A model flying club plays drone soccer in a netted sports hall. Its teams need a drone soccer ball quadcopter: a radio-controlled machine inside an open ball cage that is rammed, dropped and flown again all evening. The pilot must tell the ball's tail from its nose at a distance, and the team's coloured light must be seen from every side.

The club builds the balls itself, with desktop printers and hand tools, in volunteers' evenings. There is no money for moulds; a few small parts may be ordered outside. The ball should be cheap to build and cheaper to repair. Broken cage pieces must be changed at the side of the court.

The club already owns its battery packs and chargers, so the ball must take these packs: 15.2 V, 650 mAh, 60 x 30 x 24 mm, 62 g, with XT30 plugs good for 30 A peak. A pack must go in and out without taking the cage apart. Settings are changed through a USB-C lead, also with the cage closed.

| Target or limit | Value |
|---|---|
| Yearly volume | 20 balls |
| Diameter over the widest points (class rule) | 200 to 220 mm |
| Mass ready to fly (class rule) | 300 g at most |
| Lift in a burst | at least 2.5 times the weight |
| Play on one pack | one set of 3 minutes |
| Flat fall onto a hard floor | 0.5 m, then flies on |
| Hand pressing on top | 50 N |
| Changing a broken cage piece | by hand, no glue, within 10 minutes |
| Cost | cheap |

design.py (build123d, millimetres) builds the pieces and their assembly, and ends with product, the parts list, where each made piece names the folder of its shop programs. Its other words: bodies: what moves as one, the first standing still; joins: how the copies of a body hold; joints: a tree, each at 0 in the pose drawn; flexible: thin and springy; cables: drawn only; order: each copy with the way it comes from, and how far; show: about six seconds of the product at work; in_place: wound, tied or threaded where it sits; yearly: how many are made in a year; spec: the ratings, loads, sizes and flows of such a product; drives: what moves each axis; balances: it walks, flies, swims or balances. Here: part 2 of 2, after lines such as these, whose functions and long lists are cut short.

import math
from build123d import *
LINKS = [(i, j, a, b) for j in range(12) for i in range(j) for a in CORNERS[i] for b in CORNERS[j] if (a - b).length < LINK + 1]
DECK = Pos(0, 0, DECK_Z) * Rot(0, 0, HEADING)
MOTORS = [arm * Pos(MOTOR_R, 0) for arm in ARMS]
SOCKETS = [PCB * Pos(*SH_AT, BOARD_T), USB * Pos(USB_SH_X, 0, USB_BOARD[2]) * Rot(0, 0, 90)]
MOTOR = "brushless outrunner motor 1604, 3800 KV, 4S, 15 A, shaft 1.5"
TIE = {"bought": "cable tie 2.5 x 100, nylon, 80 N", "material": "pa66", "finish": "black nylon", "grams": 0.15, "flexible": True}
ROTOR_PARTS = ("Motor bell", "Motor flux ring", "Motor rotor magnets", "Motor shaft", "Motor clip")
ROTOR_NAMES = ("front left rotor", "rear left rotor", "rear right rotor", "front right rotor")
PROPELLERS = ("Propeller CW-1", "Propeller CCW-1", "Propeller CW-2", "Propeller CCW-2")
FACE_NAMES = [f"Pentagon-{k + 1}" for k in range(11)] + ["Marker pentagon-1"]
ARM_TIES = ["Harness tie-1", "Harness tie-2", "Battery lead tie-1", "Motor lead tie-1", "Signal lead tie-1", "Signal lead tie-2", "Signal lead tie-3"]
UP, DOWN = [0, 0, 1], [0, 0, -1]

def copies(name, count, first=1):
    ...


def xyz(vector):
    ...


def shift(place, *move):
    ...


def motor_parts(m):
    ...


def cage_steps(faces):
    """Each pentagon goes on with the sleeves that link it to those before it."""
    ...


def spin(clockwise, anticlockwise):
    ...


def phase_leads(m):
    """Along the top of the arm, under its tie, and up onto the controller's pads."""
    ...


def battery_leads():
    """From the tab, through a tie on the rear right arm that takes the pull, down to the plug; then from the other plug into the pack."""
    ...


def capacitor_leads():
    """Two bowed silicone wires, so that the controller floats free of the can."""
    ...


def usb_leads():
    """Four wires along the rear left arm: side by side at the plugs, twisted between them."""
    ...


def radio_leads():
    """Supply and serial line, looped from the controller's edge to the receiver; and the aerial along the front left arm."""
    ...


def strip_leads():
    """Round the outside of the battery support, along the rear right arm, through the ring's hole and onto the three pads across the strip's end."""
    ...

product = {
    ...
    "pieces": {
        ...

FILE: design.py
        "Motor clip": {"bought": MOTOR, "material": "spring steel", "finish": "blackened steel", "grams": 0.03},
        "Propeller CW": {"bought": "propeller 63 mm, 38 mm pitch, five blades, clockwise, 1.5 shaft and two M2", "material": "PC", "finish": "clear grey", "grams": 1.5},
        "Propeller CCW": {"bought": "propeller 63 mm, 38 mm pitch, five blades, anticlockwise, 1.5 shaft and two M2", "material": "PC", "finish": "clear grey", "grams": 1.5},
        "Battery": {"bought": "lithium polymer battery pack 4S HV, 15.2 V, 0.65 Ah, 120C, taken out for charging on a balance charger", "material": "lithium polymer cells", "finish": "black plastic", "grams": 62},
        "Battery plug": {"bought": "XT30 plug, female, 30 A peak, on the battery's lead", "material": "PA6", "finish": "#f2b430 plastic", "grams": 0.8},
        "Power plug": {"bought": "XT30 plug, male, 30 A peak", "material": "PA6", "finish": "#f2b430 plastic", "grams": 0.8},
        "Battery strap": {"bought": "hook-and-loop strap 15 x 150", "material": "webbing", "finish": "black fabric", "grams": 1.5, "flexible": True},
        "Receiver": {"bought": "radio receiver module 2.4 GHz ExpressLRS, 5 V 0.1 A, serial, with its leads, in heat-shrink sleeve", "material": "FR4", "finish": "black plastic", "grams": 0.8},
        "Light strip": {"bought": "addressable COB LED strip 5 V 5 W, 5 x 580, self-adhesive, with three leads at one end, cut to 562", "material": "flexible circuit", "finish": "white plastic", "grams": 5, "flexible": True},
        "Capacitor": {"bought": "electrolytic capacitor 470 uF 35 V, low ESR, 10 x 16", "material": "aluminium", "finish": "black plastic", "grams": 1.9},
        "Thermal adhesive": {"bought": "thermally conductive, insulating silicone adhesive, neutral-curing (alkoxy), 1.5 W/mK, 0.3 ml", "material": "silicone", "finish": "grey rubber", "grams": 0.6},
        "Grommet": {"bought": "flight controller damping grommet M2 x 6.6, for a 3 mm hole", "material": "silicone", "finish": "#d6cf6a rubber", "grams": 0.1},
        "Signal socket": {"bought": "JST SH socket SM04B-SRSS-TB, 4 ways", "material": "PA6", "finish": "#e8e2cf plastic", "grams": 0.1},
        "Signal plug": {"bought": "JST SH plug SHR-04V-S-B, 4 ways", "material": "PA6", "finish": "white plastic", "grams": 0.05},
        "Ring tie": TIE, "Motor lead tie": TIE, "Harness tie": TIE, "Battery lead tie": TIE, "Signal lead tie": TIE, "USB board tie": TIE, "Capacitor tie": TIE,
        "USB board tape": {"bought": "double-sided acrylic foam tape 2.3 thick, 4 x 19", "material": "foam", "finish": "black rubber", "grams": 0.12},
        "Motor screw": {"bought": "ISO4762 M2x6, nylon locking patch", "finish": "blackened steel"},
        "Propeller screw": {"bought": "ISO4762 M2x8, nylon locking patch", "finish": "blackened steel"},
        "Support screw": {"bought": "ISO4762 M2x8, nylon locking patch", "finish": "blackened steel"},
        "Controller screw": {"bought": "ISO4762 M2x12", "finish": "blackened steel"},
        "Insert": {"bought": "INSERT M2x4"},
        "Nut": {"bought": "ISO10511 M2"},
        "Washer": {"bought": "ISO7089 M2"},
    },
    "bodies": {"frame": ["Frame-1"], **{name: [f"{n}-{m + 1}" for n in ROTOR_PARTS] + copies("Motor bearing inner ring", 2, 2 * m + 1) + [PROPELLERS[m]] + copies("Propeller screw", 2, 2 * m + 1)
                                        for m, name in enumerate(ROTOR_NAMES)}},
    "joints": [{"name": name, "type": "hinge", "on": "frame", "moves": name, "at": xyz(place.position), "axis": UP} for name, place in zip(ROTOR_NAMES, MOTORS)],
    # 2.5 mN m per ampere in the windings: 6 A lasting, 14 A for a burst. A rotor hovers near 22,000 rpm; at 40,000 rpm it takes 20 mN m and lifts about 2 N
    "drives": [{"joint": name, "by": [f"Motor stator-{m + 1}", f"Motor rotor magnets-{m + 1}"], "rated": 0.015, "peak": 0.035, "speed": 240000} for m, name in enumerate(ROTOR_NAMES)],
    "balances": True,
    "joins": [
        *[[f"Sleeve-{n + 1}", FACE_NAMES[face], "press"] for n, link in enumerate(LINKS) for face in link[:2]],  # the soft tube stretches over the prong, and comes off by hand
        *[[f"Ring tie-{n + 1}", other, "tie"] for n in range(10) for other in ("Frame-1", FACE_NAMES[n // 2])],
        *[[tie, "Frame-1", "tie"] for tie in ARM_TIES + ["USB board tie-1"]],
        *[[insert, "Frame-1", "press"] for insert in copies("Insert", 4)],
        ["USB board tie-1", "USB board-1", "tie"],
        ["Capacitor tie-1", "Capacitor-1", "tie"], ["Capacitor tie-1", "Battery support-1", "tie"],
        *[["Battery strap-1", other, "tie"] for other in ("Battery support-1", "Battery-1", "Battery guard-1")],  # closed by hook and loop, and opened for each charge
        ["Battery pad-1", "Battery support-1", "glue"], ["Heat sink-1", "Controller board-1", "glue"],
        ["USB board tape-1", "USB board-1", "glue"], ["USB board tape-1", "Frame-1", "glue"], ["Receiver-1", "Battery support-1", "glue"], ["Light strip-1", "Frame-1", "glue"],  # adhesive tape
        ["Thermal adhesive-1", "Heat sink-1", "glue"], ["Thermal adhesive-1", "Controller board-1", "glue"],
        ["Signal socket-1", "Controller board-1", "solder"], ["Signal socket-2", "USB board-1", "solder"],
        ["Signal plug-1", "Signal socket-1", "press"], ["Signal plug-2", "Signal socket-2", "press"], ["Battery plug-1", "Power plug-1", "press"],  # plugged by hand, held by their sprung contacts
    ],
    # Battery rail: 4S pack, 15.2 V (17.4 V full), 78 A at most; XT30 and 18 AWG to the controller's battery pads.
    #   5 A in a hover, 13 A on average over a three-minute set, 26 A at the rotors' top speed.
    #   A 0.5 mohm shunt in the minus lead measures it, and the controller takes the throttle back at the plug's 30 A, in spin-up and with a blade held too.
    #   The windings' 14 A flow at part duty: the pack gives them for one motor at any speed, and for all four up to half duty.
    #   No fuse and no protection board, as on all such racers: the controller counts the pack's charge, watches its voltage, and warns by light and radio.
    #   Each motor: its own bridge of six 35 A MOSFETs, by three 24 AWG wires. No brakes or encoders: the idle phase tells the rotor's place.
    # 7 V rail: regulator on the controller, 0.15 A, for the four gate drivers; it and the bridges bear the 29 V at which the suppressor clamps.
    # 5 V rail: step-down converter on the controller, 2 A. Light strip, 1 A, three wires; receiver, 0.1 A, four wires to a serial port.
    # 3.3 V rail: regulator on the controller, 0.15 A, for the processors and the gyroscope. USB board: four wires, for setting up and, with the boot button held, for new firmware.
    # Stop: the transmitter's arming switch, or loss of its signal, turns all bridges off; the XT30 plug cuts the supply.
    "cables": [*(wire for m in range(4) for wire in phase_leads(m)), *battery_leads(), *capacitor_leads(), *usb_leads(), *radio_leads(), *strip_leads()],
    "order": [
        {"put": ["Frame-1"]},
        {"put": copies("Insert", 4), "from": DOWN, "travel": 10},
        *[{"put": motor_parts(m), "from": UP, "travel": 20} for m in range(4)],
        {"put": copies("Washer", 16), "from": DOWN, "travel": 10},
        {"put": copies("Motor screw", 16), "from": DOWN, "travel": 15},
        {"group": "controller", "steps": [  # on the bench, preheated, the bare board takes its battery and capacitor leads; it is flashed and tried before the sink is bonded
            {"put": ["Controller board-1"]},
            {"put": ["Signal socket-1"], "from": UP, "travel": 10},
            {"put": ["Thermal adhesive-1"], "in_place": "poured"},
            {"put": ["Heat sink-1"], "from": UP, "travel": 10},
            {"put": copies("Grommet", 4), "from": UP, "travel": 10}]},  # squeezed through their holes
        {"put": ["@controller"], "from": UP, "travel": 30},
        {"put": copies("Controller screw", 4), "from": UP, "travel": 20},
        {"put": copies("Nut", 4), "from": DOWN, "travel": 10},
        {"group": "support", "steps": [{"put": ["Battery support-1"]}, {"put": ["Battery pad-1"], "from": DOWN, "travel": 10}]},
        {"put": ["@support"], "from": DOWN, "travel": 20},
        {"put": copies("Washer", 4, 17), "from": DOWN, "travel": 35},
        {"put": copies("Support screw", 4), "from": DOWN, "travel": 35},
        {"put": ["Receiver-1"], "from": shift(DECK, 1, 0, 0), "travel": 15},
        {"put": ["Capacitor-1"], "from": shift(DECK, -1, 0, 0), "travel": 15},
        {"group": "usb", "steps": [{"put": ["USB board-1"]}, {"put": ["Signal socket-2"], "from": UP, "travel": 10}, {"put": ["Signal plug-2"], "from": shift(SOCKETS[1], 0, 1, 0), "travel": 6}]},
        {"put": ["USB board tape-1"], "from": UP, "travel": 10},
        {"put": ["@usb"], "from": UP, "travel": 20},
        {"put": ["USB board tie-1", "Capacitor tie-1"], "in_place": "tied"},
        {"put": ["Signal plug-1"], "from": shift(SOCKETS[0], 0, 1, 0), "travel": 6},
        {"put": ["Light strip-1"], "in_place": "wound"},  # its free leads are threaded in through the ring's hole and it is stuck on round the ring
        {"put": ["Power plug-1"], "from": DOWN, "travel": 15},  # it hangs by its leads; those of motors, receiver and strip are now soldered to the controller's edge
        {"put": ARM_TIES, "in_place": "tied"},
        {"put": list(PROPELLERS), "from": UP, "travel": 15},
        {"put": copies("Propeller screw", 8), "from": UP, "travel": 15},
        # The cage grows round the ring from one of its lower pentagons. Prongs go in one at a time, while the untied cage spreads on its sleeves; the ring is tied last
        *cage_steps([0, 5, 1, 2, 3, 4, *range(6, 12)]),
        {"put": copies("Ring tie", 10), "in_place": "tied"},
        {"put": ["Battery-1"], "path": [[0, 0, -11], shift(DECK, -140, 0, 0)]},
        {"put": ["Battery guard-1"], "path": [[0, 0, -6], shift(DECK, -140, 0, 0)]},
        {"put": ["Battery strap-1"], "in_place": "wound"},  # passed through the support's slots and closed on itself
        {"put": ["Battery plug-1"], "from": DOWN, "travel": 7},
    ],
    "show": [{"light": True, "seconds": 0.5}, spin(1, 1), spin(4, 4), spin(9, 7), spin(14, 14)],
    "spec": {
        "grams": 270, "volts": 15.2,
        "loads": [{"on": "Pentagon-11", "newtons": 50, "way": DOWN},  # a hand on top
                  *[{"on": "Battery-1", "newtons": 40, "way": way} for way in (DOWN, shift(DECK, 0, 1, 0), shift(DECK, 1, 0, 0))],  # the pack in a fall of half a metre: 65 times its weight
                  {"on": "Frame-1", "newtons": 130, "way": DOWN}],  # all that the cage carries in that fall, with the pack
    },
}
